**Kick-off: two-wheeled warehouse robot base**

We need a robot base on two driven wheels that carries goods and maps aisles indoors. Buyers are single warehouses and laboratories that order one or two, each with its own load fixture. Fixtures must bolt on without changing the robot. We build to order, about 50 a year.

**Work**
- Payload 45 kg, usually in a 300 × 200 × 120 mm container.
- 1 m/s loaded, on dry concrete, 5 to 35 °C, with dust.
- Ramps of 1 in 12, and door sills of 12 mm taken forwards. Each driven wheel gives 50 N m for short pulls.
- Two hours of work per charge. The supply is 74 V, which our service staff and chargers already handle.

**Limits**
- At most 700 mm wide, 800 mm long and 750 mm high; 80 kg empty.
- 100 mm of ground clearance under the body.
- It stays standing with the power off.

**What it must carry**
- A spinning lidar, 103 mm across and 72 mm high, with a 1/4-20 thread and two holes for 4 mm dowels 88.9 mm apart. It must see all round, over the load.
- A forward stereo camera, 175 × 33 × 30 mm, with a 1/4-20 thread underneath.
- A computer, 105 × 105 × 65 mm.

**Safety and service**
- An emergency stop within reach from every side, as a category 1 stop (brake, then cut the power).
- The customer's technician reaches fuses and computer with hand keys at most.

**Money**
Parts and labour under €9,000 without lidar, camera and computer. Patterns, moulds and fixtures for the whole product under €15,000.

**Means**
Our shop has welding, CNC lathes, printers, a press brake, mills, a router and a laser. Regular suppliers do forgings, mouldings, circuit boards, castings of all kinds, extrusions, gears, heat treatment and coating.

# The design

**1. Standing with the power off**

At the limits the robot weighs 80 + 45 = 125 kg. Balancing on two wheels is out, since it falls when the power goes. Two casters make four supports, and on an uneven floor a driven wheel can lose its grip. Three supports always touch, so I use one trailing caster. The 800 mm length lets its swivel stand 350 mm behind the axle.

**2. Where 45 kg may sit**

I estimate the empty robot's centre of mass at 87 mm behind the axle and 242 mm high. It then tips forward at 9.81 × 87/242 = 3.5 m/s². A stop at 1.5 m/s² down a 1 in 12 ramp asks for 2.3.

- Load on the top deck, over the axle: the 125 kg tips at about 1.5 m/s². A stop at rated torque asks only 167/125 = 1.3 of it, but a power cut at 4 km/h, with brakes that hold it on the ramp, asks 224/125 = 1.8.
- Load on a low tray behind the axle: about 4.5 m/s².

The tray wins. It lies 346 mm up, centred 225 mm behind the axle, and measures 275 × 374 mm. Twelve M6 threads take any customer's fixture. The battery stands under its rear end, where its weight also holds the caster down. Loaded, the caster carries about 44 kg trailing and 55 kg turned forward; it is rated for 150.

A steel bar of 180 × 90 × 40 mm, 5 kg, lies in the caster's bracket as ballast, under the caster's own screws. Without it the empty robot, 68 kg with its centre of mass 70 mm behind the axle, would hold the caster down with 47 N m, little more than the 40 of a stop at rated torque. With it there are 73 × 9.81 × 0.087 = 62 N m. That also leaves room for brakes that hold the robot on the ramp: in a power cut at 4 km/h they and the shorted motors would pull together with 102 + 110 × 1.11 = 224 N, 242 mm under the centre of mass, or 54 N m.

**3. Torque for the ramp and the sill**

- Ramp: 125 × 9.81/12 = 102 N, or 12 N m per wheel on a 240 mm radius.
- 12 mm sill: about 25 N m per wheel to climb it, then about 43 to pull the 125 mm caster wheel over.

A 74 V frameless motor gives 0.9 N m rated and 2.2 peak. Through 24 to 1 at 95 % that is 20 and 50 N m. A gearless wheel motor would need over twenty times this motor's torque, which the cost aim won't bear.

Two helical stages, 15:72 and 18:90, make the ratio. The output gear's teeth carry 50/0.0599 = 835 N on a 16 mm face. Teeth this fine would soon wear if they were soft, so the gears are case-hardened 16MnCr5.

At 4 km/h, the caster's limit, the motor turns only 1,060 of its 8,000 rpm. A smaller motor would do, but needs larger gears or a third stage.

The motors lie 78 mm under the axle. On the axle line they would raise chassis and load by as much. Another 20 mm down would bring the keel, now at 117 mm, under the 100 mm limit.

**4. A gearbox inside the wheel, to stay under 700 mm**

With the wheel outboard of the gearbox, each side grows by about 49 mm and the robot reaches 730 mm. So the gearbox sits in the wheel's dish, and the width is 632 mm. The tyre's middle plane then lies only 9.5 mm outside the outer bearing's middle. A side force of 200 N at the tyre gives 48 N m, or 1.3 kN on each 6205 bearing over their 38 mm span; their static rating is about 7.8 kN.

The hub sits on a 1 in 10 taper with a key and a nut. The rim is divided: its outer flange is a bolted ring, so the tyre needs no drop well and the casting no ring core. One drive serves both sides, turned about the vertical.

**5. A cast tub between two machined sides**

The chassis holds both motors, their boards and the braking resistors. A welded box would need twenty bosses welded in for the cover, boards and resistors. A die-casting die would overrun the tooling budget alone. A sand casting in A356 does it, with 5.5 mm walls and 12 mm sides.

Side frames of milled 6061 bolt to it and carry the gearboxes. In steel the pair would weigh about 10 kg more. One dowel of each pair stands in a hole and the other in a slot, so hole spacing never fights the fit. A rubber coupling takes up what error remains between motor and gearbox.

On level ground the caster's 79 N m at the rear plate's joint puts at most 0.8 kN on each lower M6 screw (rows 51 mm apart). Pulling the caster over the sill makes it about 1.3 kN.

**6. Sensors over the load**

Uprights lean back 20°, which brings the deck from their forward feet to over the axle. A 52 mm riser lifts the lidar, so its window starts at 609.5 mm, over the camera (566), the stop button (562) and the container (466). The computer has its own box in front, with a latched lid.

**7. Power, stopping and leads**

A 380 Wh lithium iron phosphate pack allows 190 W on average for two hours. Either contact of the stop button drops a latch relay. Both motor boards then brake, on the level at 1.5 m/s² empty and 1.3 loaded, which takes up to 0.8 s from 4 km/h, and a timer opens the contactor after 2.5 to 4 s. The ramp sets that time.

No lead crosses a moving joint. The harness leaves through a notch in the chassis cover's rear edge, so the cover slides out forward and leaves it in place.

**Making, at 50 a year**

- Chassis, gear cases, rims: sand-cast A356, 1 to 1.5° draft, about 2.5 mm stock on machined faces.
- Gears and pinions: turned, hobbed, case-hardened, ground on their seats.
- Shafts, hubs, motor housings, rim rings: turned.
- Side frames and box lid: milled; rails, deck bars and ballast: sawn bar, drilled.
- Uprights, plates, brackets, box: routed or laser-cut, bent or welded where needed.
- Wheel caps and plugs: turned ABS; disc ribs: printed. None needs a mould.
- Bought: motor parts, bearings, seals, tyres, caster, battery, contactor, fuses, converter, switches, latches, screws.

**Assembly and service**

1. Build the motors. Press each coupling hub on before the encoder board, while the shaft's rear end can still be backed.
2. Screw the motors into the chassis, fit and wire the boards, close the cover.
3. Add side frames, rails, uprights, then rear plate with caster and ballast.
4. Build the rear body with fuses, contactor and electronics.
5. Mesh the three shafts of each gearbox, slide them into the case together, close it and bolt it on.
6. Fit hubs, wheels, discs and caps.
7. Fit cross plate, computer box and deck.
8. Fit battery, rear panel and tray last.

Six screws free the tray and open the fuses from above.

**Check**

- Payload 45 kg: the container fits; load test to come. Own fixtures: met, twelve M6 threads.
- 1 m/s: met, limited to 4 km/h (1.1 m/s).
- Ramp: met, 12 of 20 N m rated. Sill: to be tested.
- 50 N m per wheel: just reached driving forwards if the gearbox gives its 95 %; to be tested. Braking or starting in reverse is capped at 20, because 50 would lift the caster. So 50 is missed in reverse, and I have to ask the buyer whether short pulls are needed that way. If they are, weight must move rearward until the empty robot holds its caster down with over 100 N m instead of 62.
- Size: met, 632 wide, 692 long, 660 high.
- Mass: estimated at 73 kg from the drawn pieces; to be weighed.
- Clearance: met, 113 mm under the side frames.
- Standing unpowered: met on the level; missed on a ramp, for want of a brake.
- Two hours: to be tested. 74 V: met.
- 5 to 35 °C and dust: to be tested. The gear cases are closed, but the chassis is open round its harness, and the rear body and the computer box have open vents. Whether these need filters, and still cool enough with them, must be worked out before release.
- Lidar, camera and computer: met, each fits its mount.
- Lidar view: met for level beams, and down to about 19°.
- Stop: on the deck, within reach all round; timing to be tested, on the level and down the ramp. There the capped 40 N m leave 125 kg only 167/125 − 0.82 = 0.52 m/s², or 2.15 s from 4 km/h, so the timer waits at least 2.5 s, though a drive that fails to brake then stays live for up to 4 s. That hazard is open: the interface board must cut the power sooner if a wheel doesn't slow, and how is still to be designed. Once the power is cut, nothing holds the robot on the ramp: missed there.
- Service: met, hex keys for the fuses, latches for the computer.
- Cost: not costed, neither the €9,000 for parts and labour nor the €15,000 for patterns, moulds and fixtures; both need suppliers' prices and our shop's hours first. Sand casting, one drive for both sides and mould-free plastics serve it.

Weak spots, of which I accept only the last:
- There is no friction brake: switched off, the robot must be parked on the level, as at 125 kg it rolls down the ramp at about 0.9 m/s (102 N against the shorted motors' 110 N for each m/s). Before release each drive needs a brake that closes without power. Together the two must hold 102 N at the tyres, or 0.51 N m at each motor, yet drag with no more than about 125 N, or a power cut could tip the empty robot; weighing it settles that limit. Still to be worked out are a brake that keeps within so narrow a band, its place behind the motor, where encoder and leads now sit, and its wiring. The model doesn't have these brakes yet.
- The wheel disc's screws clamp only 2.3 mm of metal and rely on thread locker.

design.py (build123d, millimetres) builds the pieces and their assembly, and ends with product, the parts list, where each made piece names the folder of its shop programs. Part 1 of 4:

FILE: design.py
"""Two-wheeled warehouse robot: a differential-drive base with a trailing caster, a computer box, a sensor deck and a load tray.

x points rearward, y to the robot's right, z up. The origin lies on the floor under the middle of the axle.
"""
import math
from typing import NamedTuple

from build123d import *


class Holes(NamedTuple):
    """Like holes that go into a face. kind: drill, tap, ream or flat. bore: a counterbore's diameter and depth. sink: a countersink's diameter."""
    face: Plane
    spots: list
    d: float
    depth: float
    kind: str = "drill"
    through: bool = False
    bore: tuple = ()
    sink: float = 0


class DowelSlot(NamedTuple):
    """Of two dowels, one stands in a reamed hole and one in a slot that points at it, which takes up the scatter of their distance. ends: the hole's spot, then the slot's."""
    face: Plane
    ends: list
    d: float
    depth: float


def polar(radius, count, start=0):
    return [(radius * math.cos(a), radius * math.sin(a)) for a in (math.radians(start + 360 * k / count) for k in range(count))]


def corners(a, b, x=0, y=0):
    return [(x + i * a, y + j * b) for i in (-1, 1) for j in (-1, 1)]


def above(z):
    return Plane.XY.offset(z)


def below(z):
    """A face that looks down. Its spots are (x, -y)."""
    return Plane((0, 0, z), (1, 0, 0), (0, 0, -1))


def flipped(spots):
    return [(x, -y) for x, y in spots]


def lean_over(height):
    """How far a drafted wall leans."""
    return abs(height) * math.tan(math.radians(DRAFT))


def taper_d(z):
    """The diameter of the hub's taper at level z."""
    return B6205[0] + K6 - TAPER * (z - TAPER_START)


def seat_d(z):
    """The diameter of the rim's bead seats, z from the wheel's middle plane."""
    return BEAD_D - 2 * (BEAD_Z - abs(z)) * math.tan(math.radians(SEAT_ANGLE))


# ---- Standards ----
PITCH = {2.5: 0.45, 3: 0.5, 4: 0.7, 5: 0.8, 6: 1, 8: 1.25}
CLEAR = {2.5: 2.9, 3: 3.4, 4: 4.5, 5: 5.5, 6: 6.6, 6.35: 6.8, 8: 9}
SOCKET_HEAD = {2.5: (4.5, 2), 3: (5.5, 2.5), 4: (7, 3), 5: (8.5, 4), 6: (10, 5), 6.35: (9.5, 4.76), 8: (13, 6)}  # ISO 4762: head, key
BUTTON_HEAD = {3: (5.7, 2), 4: (7.6, 2.5), 5: (9.5, 3), 6: (10.5, 4)}  # ISO 7380: head, key
SUNK_HEAD = 2.24  # ISO 10642: the head's diameter over the thread's
DRILL_ANGLE = 118
M6_MOUTH = 6.8  # the countersink that takes the burr off a thread which lies open
SLOT_TRAVEL, SLOT_PLAY = 1.5, 0.02  # a dowel's room along its slot and across it
STANDOFF_D, STANDOFF_H, CLINCH_HOLE = 4.2, 8, 4.2  # self-clinching M3
CLINCH_M3, CLINCH_M6 = (3, CLINCH_HOLE, 0.9, 6.3, 1.5), (6, 8.7, 0.9, 11, 4)  # thread; the shank's diameter and length; the body's
B6000, B6001, B6205 = (10, 26, 8), (12, 28, 8), (25, 52, 15)  # bore, outside, width
K6, PRESS, END_FLOAT = 0.01, 0.03, 0.25  # a bearing seat's oversize, a gear seat's, a gear shaft's axial play
DRAFT, CAST_STOCK, CAST_FILLET = 1.5, 2.5, 2.5
BOARD_T, BOARD_CORNER, BOARD_HOLE = 1.6, 2, 3.2
CABLE_BEND = 3.4  # diameters
SHEET, THIN_PLATE, FLOOR_T, PLATE, LOAD_PLATE, THICK_PLATE = 1.9, 2.28, 3.04, 4.76, 6.35, 9.53

# ---- Main sizes ----
TYRE_D, TYRE_W, TRACK = 480, 84, 544
AXLE_Z = TYRE_D / 2
GEARBOX_Y = 213  # the side frames' outer faces
MOTOR_DROP = 78  # the motors lie under the axle
LEAN = 20  # uprights, cross plate and box
DECK_Z, DECK_L = 536, 196

# ---- Gears: two helical stages, 24 to 1; tooth numbers ----
HELIX, BACKLASH = 20, 0.1  # the flanks stay as hobbed and hardened, unground


class Gear(NamedTuple):
    """Normal module, teeth, helix (+ is right-handed), and the levels of its faces over the gearbox's mounting face."""
    module: float
    teeth: int
    helix: float
    z0: float
    z1: float

    @property
    def r(self):
        return self.module * self.teeth / math.cos(math.radians(self.helix)) / 2

    @property
    def tip(self):
        return 2 * (self.r + self.module)

    @property
    def lead(self):
        return 2 * math.pi * self.r / math.tan(math.radians(self.helix))


PINION_1, GEAR_1 = Gear(1, 15, HELIX, 13, 24), Gear(1, 72, -HELIX, 13, 23)
PINION_2, GEAR_2 = Gear(1.25, 18, -HELIX, 23, 41), Gear(1.25, 90, HELIX, 24, 40)
RATIO_1, RATIO_2 = GEAR_1.teeth / PINION_1.teeth, GEAR_2.teeth / PINION_2.teeth
CENTRES_1, CENTRES_2 = PINION_1.r + GEAR_1.r, PINION_2.r + GEAR_2.r
MIDDLE_DROP = (CENTRES_2 ** 2 - CENTRES_1 ** 2 + MOTOR_DROP ** 2) / (2 * MOTOR_DROP)
OUTPUT_AT, INPUT_AT, MIDDLE_AT = (0, 0), (0, -MOTOR_DROP), (-math.sqrt(CENTRES_2 ** 2 - MIDDLE_DROP ** 2), -MIDDLE_DROP)

# ---- Gearbox: z runs outward from its mounting face, y up from the axle; its inside ----
CASE_SPLIT, CASE_WALL, INNER_FLOOR, OUTER_FLOOR, CASE_TOP, CASE_EDGE = 23, 6, 6, 42, 47, 4
CASE_OUTLINE = [(0, 0, 84), (-78, -99, 16), (46, -99, 16)]  # circles that the wall wraps
CASE_FOOT, FOOT_H, FOOT_SEAT = (226, 92, -76), 10.5, 9  # width, height, middle
CORNER_BOLTS = [(-81, -102), (49, -103)]
CASE_BOLTS = polar(74.5, 6)[:4] + CORNER_BOLTS + [(-22, -105)]
CASE_PINS = [polar(74.5, 1, 30)[0], (-54, -107)]
BOLT_BOSS_R, MAIN_BOSS_R, SMALL_BOSS_R = 8, 30.5, 19
CASE_RIBS, RIB_T, RIB_TOP, RIB_REACH = (-25, 30, 90, 150), 5, 59, 72
INNER_SEAT, INNER_BOSS_TOP, OUTER_BOSS_TOP, NOSE_TOP, SEAT_RELIEF = 4, 11.5, 55, 65.5, 1
PILOT_D, PILOT_H = 56, 6
INPUT_SEAL, OUTPUT_SEAL = (10, 22, 7), (25, 40, 7)
INPUT_WEB_D, OUTPUT_WEB_D = 18, 36
FOOT_BOLTS, FOOT_PIN = corners(102, 35, 0, -77), [(88, -77)]
CASE_TAPS = Holes(above(CASE_SPLIT), CASE_BOLTS, 6, 14.5, "tap")
CASE_BOLT_HOLES = Holes(above(CASE_TOP), CASE_BOLTS, CLEAR[6], CASE_TOP - CASE_SPLIT, through=True, bore=(11, 6.5))
INNER_PIN_HOLES = Holes(above(CASE_SPLIT), CASE_PINS, 5, 8, "ream")
OUTER_PIN_HOLE = Holes(below(CASE_SPLIT), flipped(CASE_PINS)[:1], 5, 9, "ream")
OUTER_PIN_SLOT = DowelSlot(below(CASE_SPLIT), flipped(CASE_PINS), 5, 9)
FOOT_HOLES = Holes(above(FOOT_H), FOOT_BOLTS, CLEAR[8], FOOT_H, through=True, bore=(16, FOOT_H - FOOT_SEAT))
FOOT_PIN_SLOT = DowelSlot(below(0), flipped([INPUT_AT] + FOOT_PIN), 6, FOOT_H)  # the pilot centres the gearbox, the dowel only keeps it from turning

# Turned outlines are corners (diameter, z) or (diameter, z, chamfer), from the lower end to the upper.
INNER_END = INNER_SEAT + B6000[2]
OUTER_END = OUTER_FLOOR + B6000[2]
INPUT_HEX, HEX_PLAY, INPUT_START, INPUT_HEX_END, INPUT_NECK = 8, 0.1, -15, -7, 13.2
INPUT_SHAFT = [(9, INPUT_START, 0.5), (9, INPUT_HEX_END), (10 + K6, INPUT_HEX_END, 0.3), (10 + K6, INNER_END), (INPUT_NECK, INNER_END), (INPUT_NECK, PINION_1.z0), (PINION_1.tip, PINION_1.z0),
               (PINION_1.tip, PINION_1.z1), (INPUT_NECK, PINION_1.z1), (INPUT_NECK, OUTER_FLOOR), (10 + K6, OUTER_FLOOR), (10 + K6, OUTER_END, 0.5)]
GEAR_1_BORE, GEAR_2_BORE = 15, 28
MIDDLE_SHAFT = [(12 + K6, INNER_SEAT, 0.5), (12 + K6, GEAR_1.z0), (GEAR_1_BORE + PRESS, GEAR_1.z0, 0.4), (GEAR_1_BORE + PRESS, PINION_2.z0), (PINION_2.tip, PINION_2.z0),
                (PINION_2.tip, PINION_2.z1), (16, PINION_2.z1), (16, OUTER_FLOOR), (12 + K6, OUTER_FLOOR), (12 + K6, OUTER_END, 0.5)]
HUB_BACK, HUB_FACE, HUB_END, SHAFT_END = 66.5, 73.5, 82, 90.5
TAPER, TAPER_START, TAPER_END = 1 / 10, 64.4, 79.5  # ground; the hub lies as its nut has drawn it up
HUB_RECESS_D, HUB_MOUTH = 65, 68  # the hub can draw up 2.5 further before it meets the case's nose
NUT_THREAD, NUT_PITCH, THREAD_RELIEF = 16, 1.5, (13.6, 2.5)
COLLAR_Z = INNER_SEAT + B6205[2]
OUTPUT_SHAFT = [(25 + K6, INNER_SEAT, 0.5), (25 + K6, COLLAR_Z), (32, COLLAR_Z), (32, GEAR_2.z0), (GEAR_2_BORE + PRESS, GEAR_2.z0), (GEAR_2_BORE + PRESS, GEAR_2.z1, 0.5), (25 + K6, GEAR_2.z1),
                (25 + K6, TAPER_START), (taper_d(TAPER_END), TAPER_END), (THREAD_RELIEF[0], TAPER_END), (THREAD_RELIEF[0], TAPER_END + THREAD_RELIEF[1]),
                (NUT_THREAD, TAPER_END + THREAD_RELIEF[1]), (NUT_THREAD, SHAFT_END, 1.1)]
SHAFT_TAP = Holes(above(SHAFT_END), [(0, 0)], 5, 11.5, "tap")


class Key(NamedTuple):
    """A DIN 6885 key on +x: its sizes, the level of its middle, and the radii of the seat's floor and of the keyway's roof."""
    width: float
    height: float
    length: float
    z: float
    floor: float
    roof: float


KEY_1, KEY_2, HUB_KEY = Key(5, 5, 9, 18, 4.5, 9.8), Key(8, 7, 14, 32, 10, 17.3), Key(5, 5, 12, 73, 9, 14.3)
GEAR_2_HOLES = Holes(above(GEAR_2.z1), polar(38, 6, 30), 24, GEAR_2.z1 - GEAR_2.z0, through=True)
HUB_D, HUB_PILOT, STUDS = 100, 45, polar(40, 3, 60)
HUB_OUTSIDE = [(HUB_D, HUB_BACK, 0.5), (HUB_D, HUB_FACE, 0.5), (HUB_PILOT - 0.06, HUB_FACE), (HUB_PILOT - 0.06, HUB_END, 1)]
HUB_INSIDE = [(HUB_RECESS_D, HUB_BACK), (HUB_RECESS_D, HUB_MOUTH), (taper_d(HUB_MOUTH), HUB_MOUTH, 0.5), (taper_d(HUB_END), HUB_END)]
STUD_HOLES = Holes(above(HUB_FACE), STUDS, 8.5, HUB_FACE - HUB_BACK, "ream", True)

# ---- Motor: z runs outward from the seat of its flange ----
MOTOR_SEAT = -37  # over the gearbox's mounting face
MOTOR_D, MOTOR_PLAY, MOTOR_BACK, FLANGE_T, FLANGE_D, EAR_R, EARS = 70, 0.2, -74, 5, 76, 6, polar(41, 3)
EAR_REACH = 2 * (math.hypot(*EARS[0]) + EAR_R) + 0.4
STATOR_D, STATOR_BORE, STACK, END_TURNS = 60, 34, (-62, -17), 7
FRONT_BEARING_Z, REAR_BEARING_Z, PRELOAD_GAP = -5, -80, 1.5  # a wave spring in the gap takes up the rotor's end play
O_RING, O_GROOVE = (66, 2), (66.8, -6, -3)  # bore and cord; the groove's root and its ends
HOUSING_OUTSIDE = [(MOTOR_D - MOTOR_PLAY, MOTOR_BACK, 0.5), (MOTOR_D - MOTOR_PLAY, O_GROOVE[1]), (O_GROOVE[0], O_GROOVE[1]), (O_GROOVE[0], O_GROOVE[2]), (MOTOR_D - MOTOR_PLAY, O_GROOVE[2]), (MOTOR_D - MOTOR_PLAY, 0),
                   (EAR_REACH, 0), (EAR_REACH, FLANGE_T)]
HOUSING_INSIDE = [(STATOR_D, MOTOR_BACK, 0.5), (STATOR_D, STACK[1]), (57, STACK[1]), (57, -8), (B6001[1], -8, 0.5), (B6001[1], FRONT_BEARING_Z + B6001[2]), (22, FRONT_BEARING_Z + B6001[2]), (22, FLANGE_T)]
EAR_HOLES = Holes(above(FLANGE_T), EARS, CLEAR[4], FLANGE_T, through=True, sink=4 * SUNK_HEAD)
END_CAP_BACK, END_CAP_BOLTS = -87, polar(32.5, 4, 45)
HOUSING_TAPS = Holes(below(MOTOR_BACK), END_CAP_BOLTS, 2.5, 8, "tap")
END_CAP_OUTSIDE = [(MOTOR_D - 0.4, END_CAP_BACK, 0.3), (MOTOR_D - 0.4, MOTOR_BACK), (STATOR_D - 0.04, MOTOR_BACK), (STATOR_D - 0.04, -71, 0.5)]
END_CAP_INSIDE = [(20, END_CAP_BACK), (20, REAR_BEARING_Z - PRELOAD_GAP), (B6000[1], REAR_BEARING_Z - PRELOAD_GAP), (B6000[1], -71, 0.5)]
END_CAP_HOLES = Holes(below(END_CAP_BACK), END_CAP_BOLTS, CLEAR[2.5], MOTOR_BACK - END_CAP_BACK, through=True)
LEAD_Y = 23
LEAD_HOLE = Holes(below(END_CAP_BACK), [(0, -LEAD_Y)], 8, 16, through=True)
ENCODER_BOARD, ENCODER_BOLTS = (48, 26), [(-19, 0), (19, 0)]
ENCODER_TAPS = Holes(below(END_CAP_BACK), ENCODER_BOLTS, 3, 7.5, "tap")
ROTOR_D, ROTOR_BORE, ROTOR_ENDS = 33, 16, (-63, -16)
MOTOR_HEX, LOBES_Z, SHAFT_BACK, MAGNET = 10, (7, 19), -84, (6, 2.5)
MOTOR_SHAFT = [(10 + K6, SHAFT_BACK, 0.5), (10 + K6, REAR_BEARING_Z + B6000[2]), (14, REAR_BEARING_Z + B6000[2]), (14, ROTOR_ENDS[0]), (ROTOR_BORE - 0.06, ROTOR_ENDS[0], 0.5), (ROTOR_BORE - 0.06, ROTOR_ENDS[1]),
               (18.5, ROTOR_ENDS[1]), (18.5, -13), (16, -13), (16, FRONT_BEARING_Z), (12 + K6, FRONT_BEARING_Z), (12 + K6, LOBES_Z[0] - 0.4), (11.2, LOBES_Z[0]), (11.2, LOBES_Z[1], 0.5)]
MAGNET_POCKET = (MAGNET[0] + 0.1, 2)
LOBES, LOBE_D, FLUTE_R, FLUTE_AT = 8, 32, 4.5, 17.5  # the coupling hub
INSERT_D, BUMP_R, BUMP_AT = 38, 3.5, 18
CUP_D, CUP_BOSS_D, CUP_MOUTH, CUP_FLOOR = 48, 18, -29, -17
CUP_OUTSIDE = [(CUP_D, CUP_MOUTH, 0.5), (CUP_D, CUP_FLOOR + 3, 0.5), (CUP_BOSS_D, CUP_FLOOR + 3), (CUP_BOSS_D, INPUT_HEX_END, 0.5)]
CUP_TAP = Holes(Plane((0, CUP_BOSS_D / 2, INPUT_HEX_END - 3.5), (1, 0, 0), (0, 1, 0)), [(0, 0)], 3, (CUP_BOSS_D - INPUT_HEX) / 2, "tap", True)  # its set screw bears on a flat

# ---- Wheel: z runs outward from the tyre's middle plane ----
WHEEL_OVER_GEARBOX = TRACK / 2 - GEARBOX_Y
BEAD_D, BEAD_Z, SEAT_ANGLE, LIP_D, LIP_Z = 329.4, 33, 5, 366, TYRE_W / 2  # ETRTO 13 inch bead seats of 5 degrees, J flange
BEAD_GRIP, SEAT_END, SEAT_RAMP = 1.2, 24, 8  # the beads are so much smaller than their seats, and wedge on them
BARREL_OUTSIDE, RING_PILOT = 325, 316  # the beads pass freely over the barrel between the seats
RIM_O_RING, RIM_GROOVE = (310, 3), (311.2, 26.5, 30.5)  # seals the ring to the barrel
SHOULDER, WIDEST_R, TYRE_WALL = (227, 31), 205, 8  # the tread's edge (radius, z)
GROOVES, GROOVE_W, GROOVE_DEPTH, GROOVE_PATH = 45, 3, 2, [(-24, 37), (-8, 17), (28, 5)]
TREAD_LINE = (231.5, 26)  # a fine groove round each side of the tread (radius, z)
WEB_Z, WEB_T, PAD_T, PAD_D = HUB_FACE - WHEEL_OVER_GEARBOX, 5, 8, 104
BARREL_D, RIM_RIBS, BARREL_END = 316, 9, SEAT_END - 0.5
RIM_INSIDE = [(BARREL_D, -LIP_Z), (BARREL_D - 2 * lean_over(WEB_Z + LIP_Z), WEB_Z + 1)]  # the barrel's bore, as cast
RIM_RELIEF = 5  # a chamfer turned in the bore's mouth, which passes the gearbox's screw heads however far the hub draws up
RIM_MOUTH = [(BARREL_D + 2 * RIM_RELIEF, -LIP_Z), (BARREL_D - 2, RIM_RELIEF + 1 - LIP_Z)]
RIM_OUTSIDE = [(LIP_D, -LIP_Z, 2), (LIP_D, -BEAD_Z, 1), (BEAD_D, -BEAD_Z), (seat_d(SEAT_END), -SEAT_END), (BARREL_OUTSIDE, SEAT_RAMP - SEAT_END), (BARREL_OUTSIDE, BARREL_END, 0.5),
               (RING_PILOT - 0.1, BARREL_END), (RING_PILOT - 0.1, BEAD_Z, 0.5)]
RIM_SPIGOT_D, RING_BORE = 288, 286
DISC_D, DISC_T, DISC_FACE = 334, 2.28, 40
DISC_SEAT = DISC_FACE - DISC_T
RING_BOLTS, DISC_BOLTS = polar(150.5, 9, 20), polar(64, 3)
RIM_STUD_HOLES = Holes(above(WEB_Z + PAD_T), STUDS, CLEAR[8], PAD_T, through=True)
RING_TAPS = Holes(above(BEAD_Z), RING_BOLTS, 5, 13, "tap")
DISC_TAPS = Holes(above(DISC_SEAT), DISC_BOLTS, 4, 9.5, "tap")
VALVE_SEAT, VALVE_SEAL = 5.7, (8, 13, 1.5)  # the barrel's wall at the valve; its rubber washer, which is squeezed by a fifth
VALVE_TAP = Holes(Plane((0, BARREL_OUTSIDE / 2, 0), (1, 0, 0), (0, 1, 0)), [(0, 0)], 8, 7, "tap", True)
# A divided rim: the outer flange and its seat are a bolted ring, so that the rim casts without a ring core and the tyre needs no well
RING_OUTSIDE = [(seat_d(SEAT_END), SEAT_END, 0.5), (BEAD_D, BEAD_Z), (LIP_D, BEAD_Z, 1), (LIP_D, LIP_Z, 2)]
RING_INSIDE = [(RING_PILOT, SEAT_END, 1), (RING_PILOT, BEAD_Z), (RING_BORE, BEAD_Z), (RING_BORE, DISC_SEAT), (339, DISC_SEAT), (345, LIP_Z)]
RING_HOLES = Holes(above(DISC_SEAT), RING_BOLTS, CLEAR[5], DISC_SEAT - BEAD_Z, through=True, sink=5 * SUNK_HEAD)
DISC_RIBS, RIB_AT, DISC_RIB, PEG_D, PEG_AT = 9, 129.5, (60, 6.5, 3.5), 3, 20
CAP_D, CAP_FACE, CAP_BOSS, DIMPLE_D, PLUG_D, PLUG_SEAT = 156, 44, 56, 48, 27, 34
CAP_BACK = SHAFT_END - WHEEL_OVER_GEARBOX
CAP_OUTSIDE = [(CAP_BOSS, CAP_BACK, 1), (CAP_BOSS, DISC_FACE), (CAP_D, DISC_FACE), (CAP_D, CAP_FACE, 2)]
CAP_INSIDE = [(CLEAR[5], CAP_BACK), (CLEAR[5], PLUG_SEAT), (PLUG_D, PLUG_SEAT), (PLUG_D, 39), (35, 40.5), (42, 43), (DIMPLE_D, CAP_FACE)]
CAP_POCKETS = Holes(below(DISC_FACE), flipped(DISC_BOLTS), 9, 2.4, "flat")
PLUG_OUTSIDE, PLUG_HOLLOW = [(PLUG_D - 0.2, 0, 0.4), (PLUG_D - 0.2, 7.5, 0.5)], (20, 3.5)
PLUG_RING, PLUG_ROOT, PLUG_GROOVES = (24, 1.5), 24.3, [(1.2, 3.2), (5, 6.1)]  # one groove for the greased O-ring that holds the plug, one to pry it out by

# ---- Side frames and rails: the frame lies in the gearbox's coordinates ----
FRAME_L, FRAME_H, FRAME_T, FRAME_BOTTOM = 412, 101.6, 31.75, 113
FRAME_TOP, CHASSIS_HALF = FRAME_BOTTOM + FRAME_H, GEARBOX_Y - FRAME_T
FRAME_POCKET, POCKET_DEPTH, POCKET_R = [(194, 128), (160, 128), (140, 148), (140, 202), (184, 202), (194, 192)], 10, 4.5  # (x, height over the floor)
FRAME_WINDOW, WINDOW_R = (57, 46, 35), 6.5  # its middle, length and height; the chassis and the gearbox cover it
END_BOLT_Z = (136, 187)
CHASSIS_BOLTS = [(s * x, z - AXLE_Z) for s in (-1, 1) for x, z in ((70, 132), (116, 186))]
CHASSIS_PINS = [(s * 70, 186 - AXLE_Z) for s in (-1, 1)]
UPRIGHT_Y, UPRIGHT_T = 166, 19.05
RAIL_L, RAIL_W, RAIL_H = 392, 19.05, 25.4
DECK_HALF = UPRIGHT_Y + UPRIGHT_T
RAIL_Y, RAIL_Z = DECK_HALF + RAIL_W / 2, FRAME_TOP + RAIL_H / 2
RAIL_BOLT_X, UPRIGHT_BOLT_X, BODY_BOLT_X = (-130, -52, 52, 130), (-105, -70, -35), (105, 175)
RAIL_PIN_X, UPRIGHT_PIN_X = (-150, 150), (-116, -23)  # dowels locate each rail on its frame and each upright on its rail
FRAME_TOP_FACE = Plane((0, FRAME_TOP - AXLE_Z, RAIL_Y - GEARBOX_Y), (1, 0, 0), (0, 1, 0))
FRAME_BOLT_HOLES = Holes(above(0), CHASSIS_BOLTS, CLEAR[8], FRAME_T, through=True, bore=(14, 8.3))
FRAME_FOOT_TAPS = Holes(above(0), FOOT_BOLTS, 8, 18.5, "tap")
FRAME_FOOT_PIN = Holes(above(0), FOOT_PIN, 6, 8, "ream")
FRAME_PIN_HOLE = Holes(below(-FRAME_T), flipped(CHASSIS_PINS)[:1], 6, 9, "ream")
FRAME_PIN_SLOT = DowelSlot(below(-FRAME_T), flipped(CHASSIS_PINS), 6, 9)
FRAME_RAIL_TAPS = Holes(FRAME_TOP_FACE, [(x, 0) for x in RAIL_BOLT_X], 6, 13, "tap")
FRAME_RAIL_PINS = Holes(FRAME_TOP_FACE, [(x, 0) for x in RAIL_PIN_X], 6, 8, "ream")
FRAME_END_TAPS = [Holes(Plane((s * FRAME_L / 2, -AXLE_Z, -FRAME_T / 2), (0, 1, 0), (s, 0, 0)), [(z, 0) for z in END_BOLT_Z], 6, 17.5, "tap", sink=M6_MOUTH) for s in (-1, 1)]
RAIL_DOWN_HOLES = Holes(above(RAIL_H / 2), [(x, 0) for x in RAIL_BOLT_X], CLEAR[6], RAIL_H, through=True, bore=(11, 6.5))
RAIL_CROSS_HOLES = Holes(Plane.XZ.offset(RAIL_W / 2), [(x, 0) for x in UPRIGHT_BOLT_X + BODY_BOLT_X], CLEAR[6], RAIL_W, through=True)
RAIL_PIN_HOLE = Holes(below(-RAIL_H / 2), FRAME_RAIL_PINS.spots[:1], 6, 9, "ream")
RAIL_PIN_SLOT = DowelSlot(below(-RAIL_H / 2), FRAME_RAIL_PINS.spots, 6, 9)
RAIL_UPRIGHT_PINS = Holes(Plane.XZ.offset(RAIL_W / 2), [(x, 0) for x in UPRIGHT_PIN_X], 6, RAIL_W, "ream", True)

# ---- Chassis: z = 0 is the face under its cover ----
COVER_TOP, TRAY_L, TRAY_H, TRAY_R, TRAY_WALL, TRAY_FLOOR, SIDE_WALL = 213, 366, 40, 18, 5.5, 5, 12
CHASSIS_Z = COVER_TOP - PLATE
KEEL_H, CHEEK_L, CHEEK_R, TUNNEL_W, TUNNEL_ROOM = 91, 310, 40, 81, 74
COVER_BOLTS = corners(172, 70) + corners(172, 161)
MOTOR_BOARD, MOTOR_BOARD_AT, MOTOR_BOARD_BOLTS, BOSS_H = (100, 160), [(-106, -83), (-106, 83)], corners(45, 75), 6
SUPPLY_PLUG, PHASE_PLUG, ENCODER_PLUG, CAN_PLUGS, SUPPLY_PITCH = (34, 32), (36, 0), (-44, 0), [(-44, -26), (-44, 26)], 7.2  # on a motor board
DUMP_PLUG, THERMISTOR_PLUG, VH_PITCH, XH_PITCH, PH_PITCH = (30, 71), (-44, -40), 3.96, 2.5, 2
BOSS_TOP = TRAY_FLOOR - TRAY_H + BOSS_H
RESISTORS_AT, UNIT_PITCH = [(115, -75), (115, 75)], 30  # a braking resistor for each motor board
REAR_BAY_BOLTS = [(x + s * UNIT_PITCH, y) for x, y in RESISTORS_AT for s in (-1, 1)]
COVER_TAPS = Holes(above(0), COVER_BOLTS, 8, 17.5, "tap")
BOARD_TAPS = Holes(above(BOSS_TOP), [(x + a, y + b) for x, y in MOTOR_BOARD_AT for a, b in MOTOR_BOARD_BOLTS], 3, 7.5, "tap")
REAR_BAY_TAPS = Holes(above(BOSS_TOP), REAR_BAY_BOLTS, 4, 6.5, "tap")
CHASSIS_SIDES = [Plane((0, s * CHASSIS_HALF, AXLE_Z - CHASSIS_Z), (-s, 0, 0), (0, s, 0)) for s in (-1, 1)]
MOTOR_POCKET_DEPTH, MOTOR_POCKET_PLAY = -MOTOR_SEAT - FRAME_T, 1
O_RING_LEAD_IN, LEAD_IN_ANGLE = 0.9, 30  # the mouth of a motor's bore is wider than its greased O-ring
SIDE_TAPS = [Holes(side, CHASSIS_BOLTS, 8, SIDE_WALL + 1, "tap", True) for side in CHASSIS_SIDES]
SIDE_PINS = [Holes(side, CHASSIS_PINS, 6, 8, "ream") for side in CHASSIS_SIDES]
MOTOR_TAPS = [Holes(side.offset(-MOTOR_POCKET_DEPTH), [(x, y - MOTOR_DROP) for x, y in EARS], 4, 9.2, "tap") for side in CHASSIS_SIDES]
HARNESS_AT = (162, 0)  # in a notch of the cover's rear edge: the cover slides out forward and leaves grommet and leads behind
BIG_GROMMET, SMALL_GROMMET = (20, 26), (6.5, 16)  # a grommet's bore and its hole; each hole passes an RJ45 plug
GLAND_THREAD, GLAND_HOLE, GLAND_BORE, GLAND_L = 25, 25.4, 20, 7.5  # M25 x 1.5
SOCKET_AT, SOCKET, SOCKET_BASE, SOCKET_PITCH, PLUG_BOOT = (-140, -138), (18, 20, 43), (22, 26, 22), 17, (13, 23)
SOCKET_TAPS = Holes(above(PLATE), [(SOCKET_AT[0] + s * SOCKET_PITCH, SOCKET_AT[1]) for s in (-1, 1)], 3, PLATE, "tap", True)

# ---- Uprights, cross plate and deck: an upright is drawn in (x, height) ----
BOX_AT = (-86, 361)  # the middle of the box's back
SIN, COS = math.sin(math.radians(LEAN)), math.cos(math.radians(LEAN))
BAR, LEG_W, FOOT_END, FOOT_BOTTOM = 22.225, 41, -15, 216
HEAD_TOP = DECK_Z - PLATE
CROSS_PLATE = (-118, 112)  # its ends, up the slope from the box's middle
CROSS_BOLT_S, UPRIGHT_MID = (-107, 102), UPRIGHT_Y + UPRIGHT_T / 2
DECK_BOLT_X, SPARE_HOLES = 88, [(-14, 484), (-2, 483)]
LEG_FACE = Plane((BOX_AT[0] + THICK_PLATE * COS, BOX_AT[1] - THICK_PLATE * SIN, UPRIGHT_T / 2), (SIN, COS, 0), (-COS, SIN, 0))
UPRIGHT_FOOT_TAPS = Holes(above(UPRIGHT_T), [(x, RAIL_Z) for x in UPRIGHT_BOLT_X], 6, UPRIGHT_T, "tap", True)
UPRIGHT_PIN_SLOT = DowelSlot(above(UPRIGHT_T), [(x, RAIL_Z) for x in UPRIGHT_PIN_X], 6, UPRIGHT_T)
UPRIGHT_PIN_HOLE = Holes(above(UPRIGHT_T), UPRIGHT_PIN_SLOT.ends[:1], 6, UPRIGHT_T, "ream", True)
UPRIGHT_SPARE_HOLES = Holes(above(UPRIGHT_T), SPARE_HOLES, 5, UPRIGHT_T, through=True)
UPRIGHT_LEG_TAPS = Holes(LEG_FACE, [(s, 0) for s in CROSS_BOLT_S], 6, 12.5, "tap")
HEAD_FACE = Plane((0, HEAD_TOP, UPRIGHT_T / 2), (1, 0, 0), (0, 1, 0))
UPRIGHT_HEAD_TAPS = Holes(HEAD_FACE, [(-DECK_BOLT_X, 0), (DECK_BOLT_X, 0)], 8, 13.5, "tap")
UPRIGHT_HEAD_PIN = Holes(HEAD_FACE, [(0, 0)], 5, 8, "ream")
DECK_PIN_HOLE, DECK_PIN_SLOT = Holes(above(PLATE), [(0, -UPRIGHT_MID)], 5, PLATE, "ream", True), (7, 5.2)  # a hole over one upright's dowel, a slot over the other's
CROSS_BOLTS = [(j * UPRIGHT_MID, s) for j in (-1, 1) for s in CROSS_BOLT_S]
CROSS_HOLES = Holes(above(THICK_PLATE), CROSS_BOLTS, CLEAR[6], THICK_PLATE, through=True)
BAR_L, BAR_X, BAR_BOLT_Y = 2 * UPRIGHT_Y - 1, DECK_L / 2 - BAR / 2, (-140, -55, 55, 140)
BAR_TAPS = Holes(above(BAR / 2), [(0, y) for y in BAR_BOLT_Y], 5, 13, "tap")
BAR_HOLE = Holes(below(-BAR / 2), [(0, 0)], CLEAR[6.35], BAR, through=True, bore=(11, 8))  # for the camera's screw
LIDAR_X, LIDAR_D, LIDAR_LEVELS, LIDAR_PINS = 54, 103, (21.5, 59, 72), polar(44.45, 2, 90)  # 1/4-20 and two 4 mm dowels 88.9 apart
RISER_H, RISER_BOLTS, KEY_HOLE = 52, corners(15, 26), 12  # the lidar's screw comes out through the deck
RISER_OUTSIDE = [(76, 0, 0.5), (76, 36), (120, 36, 1.5), (120, 41), (104, RISER_H)]
RISER_CROWN_R = 14
RISER_INSIDE = [(46, 0, 0.5), (46, 42.5), (CLEAR[6.35], 42.5), (CLEAR[6.35], RISER_H)]
RISER_TAPS = Holes(below(0), RISER_BOLTS, 5, 13, "tap")
RISER_PIN_HOLES = Holes(above(RISER_H), LIDAR_PINS, 4, 6, "ream")
CAMERA, CAMERA_BASELINE = (33, 175, 30), 120  # 1/4-20 underneath
CAMERA_BACK = -BAR_X + CAMERA[0] / 2
CAMERA_BRACKET, CAMERA_BOLT_Y, BRACKET_BOLT_X = (30, 60, 24), 20, 20  # a fence that keeps the camera square on its one screw
IMU_AT, DECK_GROMMET_AT = 32, (-20, 130)
STOP_AT, PANEL_HOLE = (40, 120), 22.3  # the stop button faces up under the lidar's beams, in reach from all sides
IMU_BOLTS = corners(9, 13, IMU_AT)
DECK_BAR_HOLES = Holes(above(PLATE), [(s * BAR_X, y) for s in (-1, 1) for y in BAR_BOLT_Y], CLEAR[5], PLATE, through=True, sink=5 * SUNK_HEAD)
DECK_RISER_HOLES = Holes(below(0), [(LIDAR_X + x, y) for x, y in RISER_BOLTS], CLEAR[5], PLATE, through=True, sink=5 * SUNK_HEAD)
DECK_BRACKET_TAPS = Holes(above(PLATE), [(CAMERA_BACK + BRACKET_BOLT_X, s * CAMERA_BOLT_Y) for s in (-1, 1)], 4, PLATE, "tap", True)
DECK_IMU_TAPS = Holes(below(0), IMU_BOLTS, 3, PLATE, "tap", True)

# ---- Computer box: x to the robot's left, y up the slope, z forward from its back ----
BOX_W, BOX_H, BOX_D, LID_T, BOX_BEND, BEND_R = 214, 210, 83, 11, 4, 2
SEAM_Y = 65  # the right wall is welded in below this, as a deep U would hit the brake's ram
BOX_EARS, BOX_BOLTS = (270, -95), corners(123, 77)  # the flange's width and its lower end
BOX_TAPS = Holes(above(THICK_PLATE), BOX_BOLTS, 6, THICK_PLATE, "tap", True)
LID_R, LID_EDGE, LID_SKIN, LIP_H, LIP_PLAY, LID_ROOM, LID_LUG = 6, 4, 3, 3, 0.6, 190, (150, 7.5)
BOX_INSIDE = BOX_W - 2 * SHEET
LID_REBATE = (170, 1.2, 2, 7.5)  # a finger rebate along the seam on each side: length, depth, height, and the radius that it runs out in
LIP = (BOX_INSIDE - 2 * LIP_PLAY, BOX_H - 2 * SHEET - 2 * LIP_PLAY)
LID_PIN_X, LID_PIN_Z, LATCH_X, LATCH_BOLT_Z, KEEPER_Z, KEEPER_PITCH = 55, 79, 61, (38, 70), 87, 12
# Two pins in the lid's top edge hook into the shell: with the latches open, the lid's foot lifts and it draws off by hand
LID_PIN_BORE = 2.98  # an undersize reamer for ISO 2338 3 m6: only the press fit holds the pins in their through holes
LID_PIN_HOLES = Holes(Plane((0, BOX_H / 2 - SHEET - LIP_PLAY, LID_PIN_Z - BOX_D), (1, 0, 0), (0, 1, 0)), [(-LID_PIN_X, 0), (LID_PIN_X, 0)], LID_PIN_BORE, 7.5, "ream", True)
KEEPER_TAPS = Holes(Plane((0, -BOX_H / 2, KEEPER_Z - BOX_D), (1, 0, 0), (0, -1, 0)), [(i * LATCH_X + j * KEEPER_PITCH, 0) for i in (-1, 1) for j in (-1, 1)], 3, 7, "tap")
LATCH_BOLTS = [(s * LATCH_X, z) for s in (-1, 1) for z in LATCH_BOLT_Z]
ANTENNA_AT, ANTENNA_NECK, ANTENNA_BLADE, ANTENNA_RISE = (85, 72), 42, (82, 17, 8), 40
ETHERNET_AT = (52, 20)  # (x, z) in the bottom wall
COMPUTER_AT, SWITCH_AT, LIDAR_BOX_AT, BOX_GLAND_AT = (0, 38), (60, -46), (-60, -46), (0, -62)
COMPUTER_BOLTS, SMALL_UNIT_BOLTS = corners(58, 45), [(-36, 0), (36, 0)]
BOX_STANDOFFS = [(x + a, y + b) for (x, y), bolts in ((COMPUTER_AT, COMPUTER_BOLTS), (SWITCH_AT, SMALL_UNIT_BOLTS), (LIDAR_BOX_AT, SMALL_UNIT_BOLTS)) for a, b in bolts]
VENT_X, VENT, VENT_PITCH, VENTS = 82, (28, 4), 9, 10  # inlet and outlet in the back

# ---- Rear body and caster ----
# The body reaches out over the caster. The battery at its rear end keeps the caster down, and its top is the load tray.
BODY_X, BODY_BOTTOM, BODY_TOP = (90, 360), FRAME_TOP + FLOOR_T, 340
FLOOR_X = (TRAY_L / 2 + 1.5, BODY_X[1] + THIN_PLATE)  # the floor lies on the side frames and the rear plate, behind the chassis cover
FLOOR_WINGS = (RAIL_L / 2 + 3, 2 * DECK_HALF + 6)  # behind the rails it is wider: from where, and how wide
BODY_MID = DECK_HALF - THICK_PLATE / 2
LOAD_AT = (sum(BODY_X) / 2, 0, BODY_TOP + LOAD_PLATE)
BODY_BOLT_Z, BODY_TOP_BOLT_X, FLOOR_BOLT_X = (250, 315), (110, LOAD_AT[0], 340), (240, 340)
BODY_FOOT_TAPS = Holes(above(THICK_PLATE), [(x, RAIL_Z) for x in BODY_BOLT_X], 6, THICK_PLATE, "tap", True)
BODY_END_TAPS = [Holes(Plane((x, 0, THICK_PLATE / 2), (0, 1, 0), (s, 0, 0)), [(z, 0) for z in BODY_BOLT_Z], 5, 11, "tap") for x, s in zip(BODY_X, (-1, 1))]
BODY_TOP_TAPS = Holes(Plane((0, BODY_TOP, THICK_PLATE / 2), (1, 0, 0), (0, 1, 0)), [(x, 0) for x in BODY_TOP_BOLT_X], 5, 11.5, "tap")
BODY_FLOOR_TAPS = Holes(Plane((0, BODY_BOTTOM, THICK_PLATE / 2), (1, 0, 0), (0, -1, 0)), [(x, 0) for x in FLOOR_BOLT_X], 5, 11, "tap")
BODY_END_BOLTS = [(s * BODY_MID, z) for s in (-1, 1) for z in BODY_BOLT_Z]
BODY_TOP_HOLES = Holes(above(LOAD_PLATE), [(x, s * BODY_MID) for s in (-1, 1) for x in BODY_TOP_BOLT_X], CLEAR[5], LOAD_PLATE, through=True, sink=5 * SUNK_HEAD)
LOAD_TAPS = Holes(above(LOAD_PLATE), [(LOAD_AT[0] + x, y) for x in (-100, 0, 100) for y in (-150, -50, 50, 150)], 6, LOAD_PLATE, "tap", True, sink=M6_MOUTH)  # the load is bolted or lashed to these
FLOOR_BOLTS = [(x, s * BODY_MID) for s in (-1, 1) for x in FLOOR_BOLT_X]
BATTERY, BATTERY_X, BATTERY_LUG = (134, 328, 74), 291, 13
BATTERY_BOLTS = corners(36, 124, BATTERY_X)
FUSE_AT, CONTACTOR_AT, DRIVE_FUSES_AT = [(203, y) for y in (125, 45, -45)]  # on the floor, open from above with the tray off
FLOOR_TAPS = Holes(above(FLOOR_T), [(x, y + s * UNIT_PITCH) for x, y in (FUSE_AT, CONTACTOR_AT, DRIVE_FUSES_AT) for s in (-1, 1)], 4, FLOOR_T, "tap", True)
INTERFACE_BOARD, INTERFACE_AT, INTERFACE_BOLTS = (120, 110), (-108, 279), corners(55, 50)  # the end plates are drawn in (y, height)
INLET_PLUG, NETWORK_PLUG, BUS_PLUG, PACK_DATA_PLUG, PACK_PLUG = (48, -22), (49, 22), (30, -36), (30, -47), (-50, 28)  # on the interface board
COIL_PLUG, STOP_PLUG, RESET_PLUG, PILOT_PLUG = [(x, -47) for x in (6, -12, -27, -40)]
JACK_PEG_D, JACK_PEGS = 3.25, [(NETWORK_PLUG[0], NETWORK_PLUG[1] + s * 11.43 / 2) for s in (-1, 1)]  # the RJ45 jack's
CONVERTER_AT, CONVERTER_BOLTS, FUSE_BLOCK_AT, FUSE_BLOCK_BOLTS, BODY_GLAND_AT = (105, 282), corners(56, 32), (0, 266), [(0, -32), (0, 32)], (0, 320)
BODY_STANDOFFS = [(x + a, y + b) for (x, y), bolts in ((INTERFACE_AT, INTERFACE_BOLTS), (CONVERTER_AT, CONVERTER_BOLTS), (FUSE_BLOCK_AT, FUSE_BLOCK_BOLTS)) for a, b in bolts]
POWER_AT, RESET_AT, CHARGE_AT = [(y, 316) for y in (-70, 0, 70)]  # 22 mm panel devices, over the battery
PANEL_VENT_Y = 130
SWIVEL_X, TRAIL, CASTER_D, CASTER_H, CASTER_PLATE = 350, 40, 125, 160, (105, 80, 4)
CASTER_BOLTS = corners(40, 30)  # the usual 80 x 60 hole pattern
REAR_FACE = FRAME_L / 2 + THICK_PLATE
BRACKET_T, BRACKET_HALF, BRACKET_END, BRACKET_TOP, BRACKET_BEND, BRACKET_LOW = 6.35, 64, SWIVEL_X + 58, 208, 9.5, 196
BRACKET_L, BRACKET_H = BRACKET_END - REAR_FACE, BRACKET_TOP - CASTER_H
BALLAST = (180, 90, 40)  # a steel bar between the bracket's cheeks keeps the empty robot's caster down; the caster's screws hold it
BALLAST_X = BRACKET_END - BALLAST[0] / 2
BALLAST_HOLES = Holes(above(BALLAST[2]), [(SWIVEL_X - BALLAST_X + x, y) for x, y in CASTER_BOLTS], CLEAR[8], BALLAST[2], through=True, bore=(15, 12))
REAR_BOLTS = [(s * (GEARBOX_Y - FRAME_T / 2), z) for s in (-1, 1) for z in END_BOLT_Z]
REAR_HOLES = Holes(above(THICK_PLATE), REAR_BOLTS, CLEAR[6], THICK_PLATE, through=True)

UP = (Align.CENTER, Align.CENTER, Align.MIN)


# ---- Features that many pieces share ----
def hole_depths(holes):
    """How deep the finished size goes, and the diameter and depth of the drill before it."""
    if holes.kind == "tap":
        depth = holes.depth + 2.5 * PITCH[holes.d] * holes.through
        return depth, round(holes.d - PITCH[holes.d] + 0.01, 1), depth + 1.75 * PITCH[holes.d]
    depth = holes.depth + holes.through
    return (depth, round(holes.d - 0.2, 1), depth + 0.52) if holes.kind == "ream" else (depth, holes.d, depth)


def drill(*groups):
    """Cuts the holes from the piece that is being built. Threads are plain, at their major diameter."""
    for holes in groups:
        depth, pilot, pilot_depth = hole_depths(holes)
        r, point = holes.d / 2, 0 if holes.kind == "flat" else pilot / 2 / math.tan(math.radians(DRILL_ANGLE / 2))
        mouth = [(r, 0)]
        if holes.bore:
            mouth = [(holes.bore[0] / 2, 0), (holes.bore[0] / 2, -holes.bore[1]), (r, -holes.bore[1])]
        if holes.sink:
            mouth = [(holes.sink / 2, 0), (r, r - holes.sink / 2)]
        section = dict.fromkeys([(0, 0), *mouth, (r, -depth), (pilot / 2, -depth), (pilot / 2, -pilot_depth), (0, -pilot_depth - point)])
        cutter = Solid.revolve(Face(Wire.make_polygon([(x, 0, z) for x, z in section])), 360, Axis.Z)
        add([cutter.moved(holes.face.location * Pos(*spot)) for spot in holes.spots], mode=Mode.SUBTRACT)


def slot_outline(slot):
    (x0, y0), (x1, y1) = slot.ends
    with BuildSketch(slot.face) as outline:
        with Locations((x1, y1)):
            SlotCenterToCenter(SLOT_TRAVEL, slot.d + SLOT_PLAY, rotation=math.degrees(math.atan2(y1 - y0, x1 - x0)))
    return outline.sketch


def cut_slot(slot):
    extrude(slot_outline(slot), slot.depth, dir=-slot.face.z_dir, mode=Mode.SUBTRACT)


def seats(holes, lift=0):
    """Where a screw's head or a pin lies at each of the holes."""
    return [holes.face.location * Pos(x, y, lift - (holes.bore[1] if holes.bore else 0)) for x, y in holes.spots]


def chamfered(outline, inside=False):
    """A turned outline as (diameter, z), with its chamfers worked out."""
    points = []
    for k, (d, z, *size) in enumerate(outline):
        if not size:
            points.append((d, z))
            continue
        end_face = (d + (9 if inside else -9), z)
        for far_d, far_z, *_ in (outline[k - 1] if k else end_face, outline[k + 1] if k + 1 < len(outline) else end_face):
            share = size[0] / math.hypot((far_d - d) / 2, far_z - z)
            points.append((d + (far_d - d) * share, z + (far_z - z) * share))
    return points


def half_section(outside, inside=None):
    """The sketch that a turned piece is revolved from."""
    bore = chamfered(inside, True) if inside else [(0, outside[0][1]), (0, outside[-1][1])]
    with BuildSketch(Plane.XZ) as section:
        Polygon(*[(d / 2, z) for d, z in chamfered(outside) + bore[::-1]], align=None)
    return section.sketch


def round_hole(d, z0, z1, at=(0, 0)):
    with Locations((*at, z0)):
        Cylinder(d / 2, z1 - z0, align=UP, mode=Mode.SUBTRACT)


def round_boss(d, z0, z1, at=(0, 0)):
    with Locations((*at, z0)):
        Cylinder(d / 2, z1 - z0, align=UP)


def block(x0, x1, y0, y1, z0, z1, mode=Mode.ADD):
    with Locations((x0, y0, z0)):
        Box(x1 - x0, y1 - y0, z1 - z0, align=Align.MIN, mode=mode)


def cast_bosses(spots, r, root, top, mode=Mode.ADD):
    """Drafted bosses, of radius r at their top, with a fillet at the root."""
    way = math.copysign(1, top - root)
    blend = root + way * CAST_FILLET
    wide = r + lean_over(top - blend)
    toe, knee = Vector(wide + CAST_FILLET, 0, root), Vector(wide, 0, blend)
    hollow = Edge.make_three_point_arc(toe, (wide + 0.33 * CAST_FILLET, 0, root + way * 0.33 * CAST_FILLET), knee)
    section = Face(Wire([hollow, *Wire.make_polygon([knee, (r, 0, top), (0, 0, top), (0, 0, root), toe], close=False).edges()]))
    with Locations(*spots):
        add(Solid.revolve(section, 360, Axis.Z), mode=mode)


def cast_rib(angle, start, end, root, top, top_end):
    """A radial rib with draft, which falls to its root from top_end on."""
    half = RIB_T / 2
    thin = half - (top - root) * math.tan(math.radians(DRAFT))
    rings = [Wire.make_polygon([(a, -w, z), (b, -w, z), (b, w, z), (a, w, z)]) for a, b, w, z in ((start, end, half, root), (start + 1, top_end, thin, top))]
    return Solid.make_loft(rings, ruled=True).rotate(Axis.Z, angle)


def circles(spots, d):
    """Cuts round holes from the sketch that is being drawn."""
    with Locations(*spots):
        Circle(d / 2, mode=Mode.SUBTRACT)


def bent_section(plane, middle, thickness, radius):
    """The section of bent sheet along its middle line."""
    with BuildSketch(plane) as section:
        with BuildLine():
            FilletPolyline(*middle, radius=radius + thickness / 2)
        trace(line_width=thickness)
    return section.sketch


def hexagon(across_flats, z):
    with BuildSketch(above(z)) as section:
        RegularPolygon(across_flats / 2, 6, major_radius=False)
    return section.sketch


# ---- Gears and shafts ----
def helical_teeth(gear):
    """Involute teeth of 20 degrees; one stands on +x at the lower face."""
    pressure = math.atan(math.tan(math.radians(20)) / math.cos(math.radians(gear.helix)))
    base, tip, root = gear.r * math.cos(pressure), gear.tip / 2, gear.r - 1.25 * gear.module
    start, step = max(base, root), 2 * math.pi / gear.teeth

    def half_tooth(radius):
        angle = math.acos(base / radius)
        return step / 4 - BACKLASH / (2 * gear.r) + math.tan(pressure) - pressure - math.tan(angle) + angle

    def point(radius, angle):
        return Vector(radius * math.cos(angle), radius * math.sin(angle), gear.z0)

    radii, edges = [start + (tip - start) * (k / 4) ** 1.5 for k in range(5)], []
    for a in (k * step for k in range(gear.teeth)):
        rise, fall = [point(q, a - half_tooth(q)) for q in radii], [point(q, a + half_tooth(q)) for q in radii[::-1]]
        following = point(start, a + step - half_tooth(start))
        edges += [Edge.make_spline(rise), Edge.make_three_point_arc(rise[-1], point(tip, a), fall[0]), Edge.make_spline(fall),
                  Edge.make_three_point_arc(fall[-1], point(root, a + step / 2), following)]
    width = gear.z1 - gear.z0
    return Solid.extrude_linear_with_rotation(Face(Wire(edges)), (0, 0, gear.z0), (0, 0, width), 360 * width / gear.lead)


def mesh_angle(gear, at, angle, pinion, pinion_at):
    """How far the pinion is turned so that its teeth lie in the gaps of a gear that is turned by angle."""
    toward = math.degrees(math.atan2(pinion_at[1] - at[1], pinion_at[0] - at[0]))
    behind = toward - angle - 360 * (pinion.z0 - gear.z0) / gear.lead
    return toward + 180 + (behind * gear.teeth - 180) / pinion.teeth


def key_outline(key):
    with BuildSketch(Plane.YZ.offset(key.floor)) as outline:
        with Locations((0, key.z)):
            SlotOverall(key.length, key.width, rotation=90)
    return outline.sketch


def keyway(key, z0, z1):
    block(0, key.roof, -key.width / 2, key.width / 2, z0, z1, Mode.SUBTRACT)

def hexagon_end(across_flats, z0, z1):
    """Six flats on a shaft's end."""
    with BuildSketch(above(z0)) as flats:
        Circle(across_flats)
        RegularPolygon(across_flats / 2, 6, major_radius=False, mode=Mode.SUBTRACT)
    extrude(flats.sketch, z1 - z0, mode=Mode.SUBTRACT)


def pinion_shaft(outline, pinion):
    """The shaft on both sides of the teeth, and the teeth."""
    first = [corner[0] for corner in outline].index(pinion.tip)
    for end in (outline[:first - 1] + [outline[first - 1][:2]], outline[first + 2:]):
        revolve(half_section(end), Axis.Z)
    add(helical_teeth(pinion))


def make_input_pinion():
    with BuildPart() as part:
        pinion_shaft(INPUT_SHAFT, PINION_1)
        hexagon_end(INPUT_HEX - HEX_PLAY, INPUT_START, INPUT_HEX_END)
    return part.part


def make_intermediate_pinion():
    with BuildPart() as part:
        pinion_shaft(MIDDLE_SHAFT, PINION_2)
        extrude(key_outline(KEY_1), KEY_1.height, mode=Mode.SUBTRACT)
    return part.part


def gear_bore(gear, d):
    return [(d, gear.z0, 0.5), (d, gear.z1, 0.5)]


def make_first_gear():
    with BuildPart() as part:
        add(helical_teeth(GEAR_1))
        revolve(half_section(chamfered(gear_bore(GEAR_1, GEAR_1_BORE), True)), Axis.Z, mode=Mode.SUBTRACT)
        keyway(KEY_1, GEAR_1.z0, GEAR_1.z1)
    return part.part


def make_output_gear():
    with BuildPart() as part:
        add(helical_teeth(GEAR_2))
        revolve(half_section(chamfered(gear_bore(GEAR_2, GEAR_2_BORE), True)), Axis.Z, mode=Mode.SUBTRACT)
        keyway(KEY_2, GEAR_2.z0, GEAR_2.z1)
        drill(GEAR_2_HOLES)
    return part.part


def make_output_shaft():
    with BuildPart() as part:
        revolve(half_section(OUTPUT_SHAFT), Axis.Z)
        for key in (KEY_2, HUB_KEY):
            extrude(key_outline(key), key.height, mode=Mode.SUBTRACT)
        drill(SHAFT_TAP)
    return part.part


def make_hub():
    with BuildPart() as part:
        revolve(half_section(HUB_OUTSIDE, HUB_INSIDE), Axis.Z)
        keyway(HUB_KEY, HUB_BACK, HUB_END)
        drill(STUD_HOLES)
    return part.part


# ---- Gear cases ----
def case_outline(z, grow):
    """The case's outline at level z: a band round its three circles."""
    ring = [(Vector(x, y), r + grow) for x, y, r in CASE_OUTLINE]
    normals = []
    for (a, ra), (b, rb) in zip(ring, ring[1:] + ring[:1]):
        normals.append((b - a).normalized().rotate(Axis.Z, -math.degrees(math.acos((ra - rb) / (b - a).length))))
    with BuildSketch(above(z)) as outline:
        with BuildLine():
            for k, (centre, r) in enumerate(ring):
                following, following_r = ring[(k + 1) % len(ring)]
                TangentArc(centre + normals[k - 1] * r, centre + normals[k] * r, tangent=normals[k - 1].rotate(Axis.Z, 90))
                Line(centre + normals[k] * r, following + normals[k] * following_r)
        make_face()
    return outline.sketch


def case_room(mouth, floor):
    """The hollow of a case half, less the bosses of its bolts and dowels."""
    with BuildPart() as room:
        loft([case_outline(z, -CASE_WALL - lean_over(z - CASE_SPLIT) * way) for z, way in ((mouth, -1), (floor, 1))], ruled=True)
        fillet(room.edges().filter_by_position(Axis.Z, floor, floor), 2)
        cast_bosses([at for at in CASE_BOLTS + CASE_PINS if at not in CORNER_BOLTS], BOLT_BOSS_R, floor, mouth, Mode.SUBTRACT)
        cast_bosses(CORNER_BOLTS, BOLT_BOSS_R + 3, floor, mouth, Mode.SUBTRACT)
    return room.part


def inner_case_casting():
    """As it leaves the sand, with stock on both faces and on the pilot; parted at the mounting face."""
    bottom, top = -CAST_STOCK, CASE_SPLIT + CAST_STOCK
    with BuildPart() as part:
        extrude(case_outline(bottom, lean_over(CASE_SPLIT - bottom)), top - bottom, dir=(0, 0, 1), taper=DRAFT)
        with BuildSketch(above(bottom)):
            with Locations((0, CASE_FOOT[2])):
                RectangleRounded(*CASE_FOOT[:2], 11)
        extrude(amount=FOOT_H - bottom, taper=DRAFT)
        add(case_room(top, INNER_FLOOR), mode=Mode.SUBTRACT)
        cast_bosses([OUTPUT_AT], MAIN_BOSS_R, INNER_FLOOR, COLLAR_Z)
        cast_bosses([MIDDLE_AT, INPUT_AT], SMALL_BOSS_R, INNER_FLOOR, INNER_BOSS_TOP)
        cast_bosses([INPUT_AT], PILOT_D / 2 + 2, bottom, -PILOT_H - 2)
        cast_bosses([OUTPUT_AT], B6205[1] / 2 - 5, COLLAR_Z, INNER_FLOOR, Mode.SUBTRACT)
    return part.part


def make_inner_case():
    with BuildPart() as part:
        add(inner_case_casting())
        split(bisect_by=above(CASE_SPLIT), keep=Keep.BOTTOM)
        split(bisect_by=above(0), keep=Keep.TOP)
        with Locations(INPUT_AT):
            add(Solid.revolve(half_section([(PILOT_D - 0.05, -PILOT_H, 0.4), (PILOT_D - 0.05, 0)]).face(), 360, Axis.Z))
        for at, (_, d, _) in ((OUTPUT_AT, B6205), (MIDDLE_AT, B6001), (INPUT_AT, B6000)):
            round_hole(d, INNER_SEAT, CASE_SPLIT, at)
        for at, (_, d, _) in ((OUTPUT_AT, B6205), (MIDDLE_AT, B6001)):
            round_hole(d - 7, INNER_SEAT - SEAT_RELIEF, INNER_SEAT, at)
        round_hole(INPUT_SEAL[1], -PILOT_H, INPUT_SEAL[2] - PILOT_H, INPUT_AT)
        round_hole(INPUT_WEB_D, 0, INNER_SEAT, INPUT_AT)
        drill(CASE_TAPS, INNER_PIN_HOLES, FOOT_HOLES)
        cut_slot(FOOT_PIN_SLOT)
    return part.part


def outer_case_casting():
    """As it leaves the sand, with stock on the joint face and the nose; parted under its rounded edge."""
    bottom, parting = CASE_SPLIT - CAST_STOCK, CASE_TOP - CASE_EDGE - 0.5
    with BuildPart() as part:
        widest = case_outline(parting, lean_over(parting - CASE_SPLIT))
        extrude(widest, parting - bottom, dir=(0, 0, -1), taper=DRAFT)
        extrude(widest, CASE_TOP - parting, dir=(0, 0, 1), taper=DRAFT)
        fillet(part.edges().group_by(Axis.Z)[-1], CASE_EDGE - 1)
        add(case_room(bottom, OUTER_FLOOR), mode=Mode.SUBTRACT)
        cast_bosses([OUTPUT_AT], MAIN_BOSS_R, CASE_TOP, NOSE_TOP + 2)
        cast_bosses([MIDDLE_AT, INPUT_AT], SMALL_BOSS_R, CASE_TOP, OUTER_BOSS_TOP)
        add([cast_rib(angle, MAIN_BOSS_R - 3, RIB_REACH - 4, CASE_TOP, RIB_TOP, MAIN_BOSS_R + 3) for angle in CASE_RIBS])
    return part.part


def make_outer_case():
    with BuildPart() as part:
        add(outer_case_casting())
        split(bisect_by=above(CASE_SPLIT), keep=Keep.TOP)
        split(bisect_by=above(NOSE_TOP), keep=Keep.BOTTOM)
        for at, (_, d, width) in ((OUTPUT_AT, B6205), (MIDDLE_AT, B6001), (INPUT_AT, B6000)):
            round_hole(d, OUTER_FLOOR, OUTER_FLOOR + width + END_FLOAT, at)
        for at, (_, d, width) in ((MIDDLE_AT, B6001), (INPUT_AT, B6000)):
            round_hole(d - 7, OUTER_FLOOR, OUTER_FLOOR + width + SEAT_RELIEF, at)
        round_hole(OUTPUT_WEB_D, OUTER_FLOOR, NOSE_TOP)
        round_hole(OUTPUT_SEAL[1], NOSE_TOP - OUTPUT_SEAL[2], NOSE_TOP)
        drill(CASE_BOLT_HOLES, OUTER_PIN_HOLE)
        cut_slot(OUTER_PIN_SLOT)
    return part.part


# ---- Motor and coupling ----
def flange_outline(plane, play=0):
    """A round flange with three ears."""
    with BuildSketch(plane) as outline:
        Circle(FLANGE_D / 2 + play)
        with Locations(*EARS):
            Circle(EAR_R + play)
        fillet([v for v in outline.vertices() if abs(Vector(v).length - FLANGE_D / 2 - play) < 0.01 and abs(v.Y) > 0.01], 7 - play)
    return outline.sketch


def make_motor_housing():
    with BuildPart() as part:
        revolve(half_section(HOUSING_OUTSIDE, HOUSING_INSIDE), Axis.Z)
        extrude(flange_outline(above(MOTOR_BACK)), FLANGE_T - MOTOR_BACK, mode=Mode.INTERSECT)
        drill(EAR_HOLES, HOUSING_TAPS)
    return part.part


def make_motor_end_cap():
    with BuildPart() as part:
        revolve(half_section(END_CAP_OUTSIDE, END_CAP_INSIDE), Axis.Z)
        drill(END_CAP_HOLES, LEAD_HOLE, ENCODER_TAPS)
    return part.part


def make_motor_shaft():
    with BuildPart() as part:
        revolve(half_section(MOTOR_SHAFT), Axis.Z)
        hexagon_end(MOTOR_HEX + 2 * PRESS, *LOBES_Z)
        round_hole(MAGNET_POCKET[0], SHAFT_BACK, SHAFT_BACK + MAGNET_POCKET[1])
    return part.part


def hub_lobes():
    with BuildSketch() as outline:
        Circle(LOBE_D / 2)
        circles(polar(FLUTE_AT, LOBES), 2 * FLUTE_R)
        fillet(outline.vertices(), 1)
    return outline.sketch
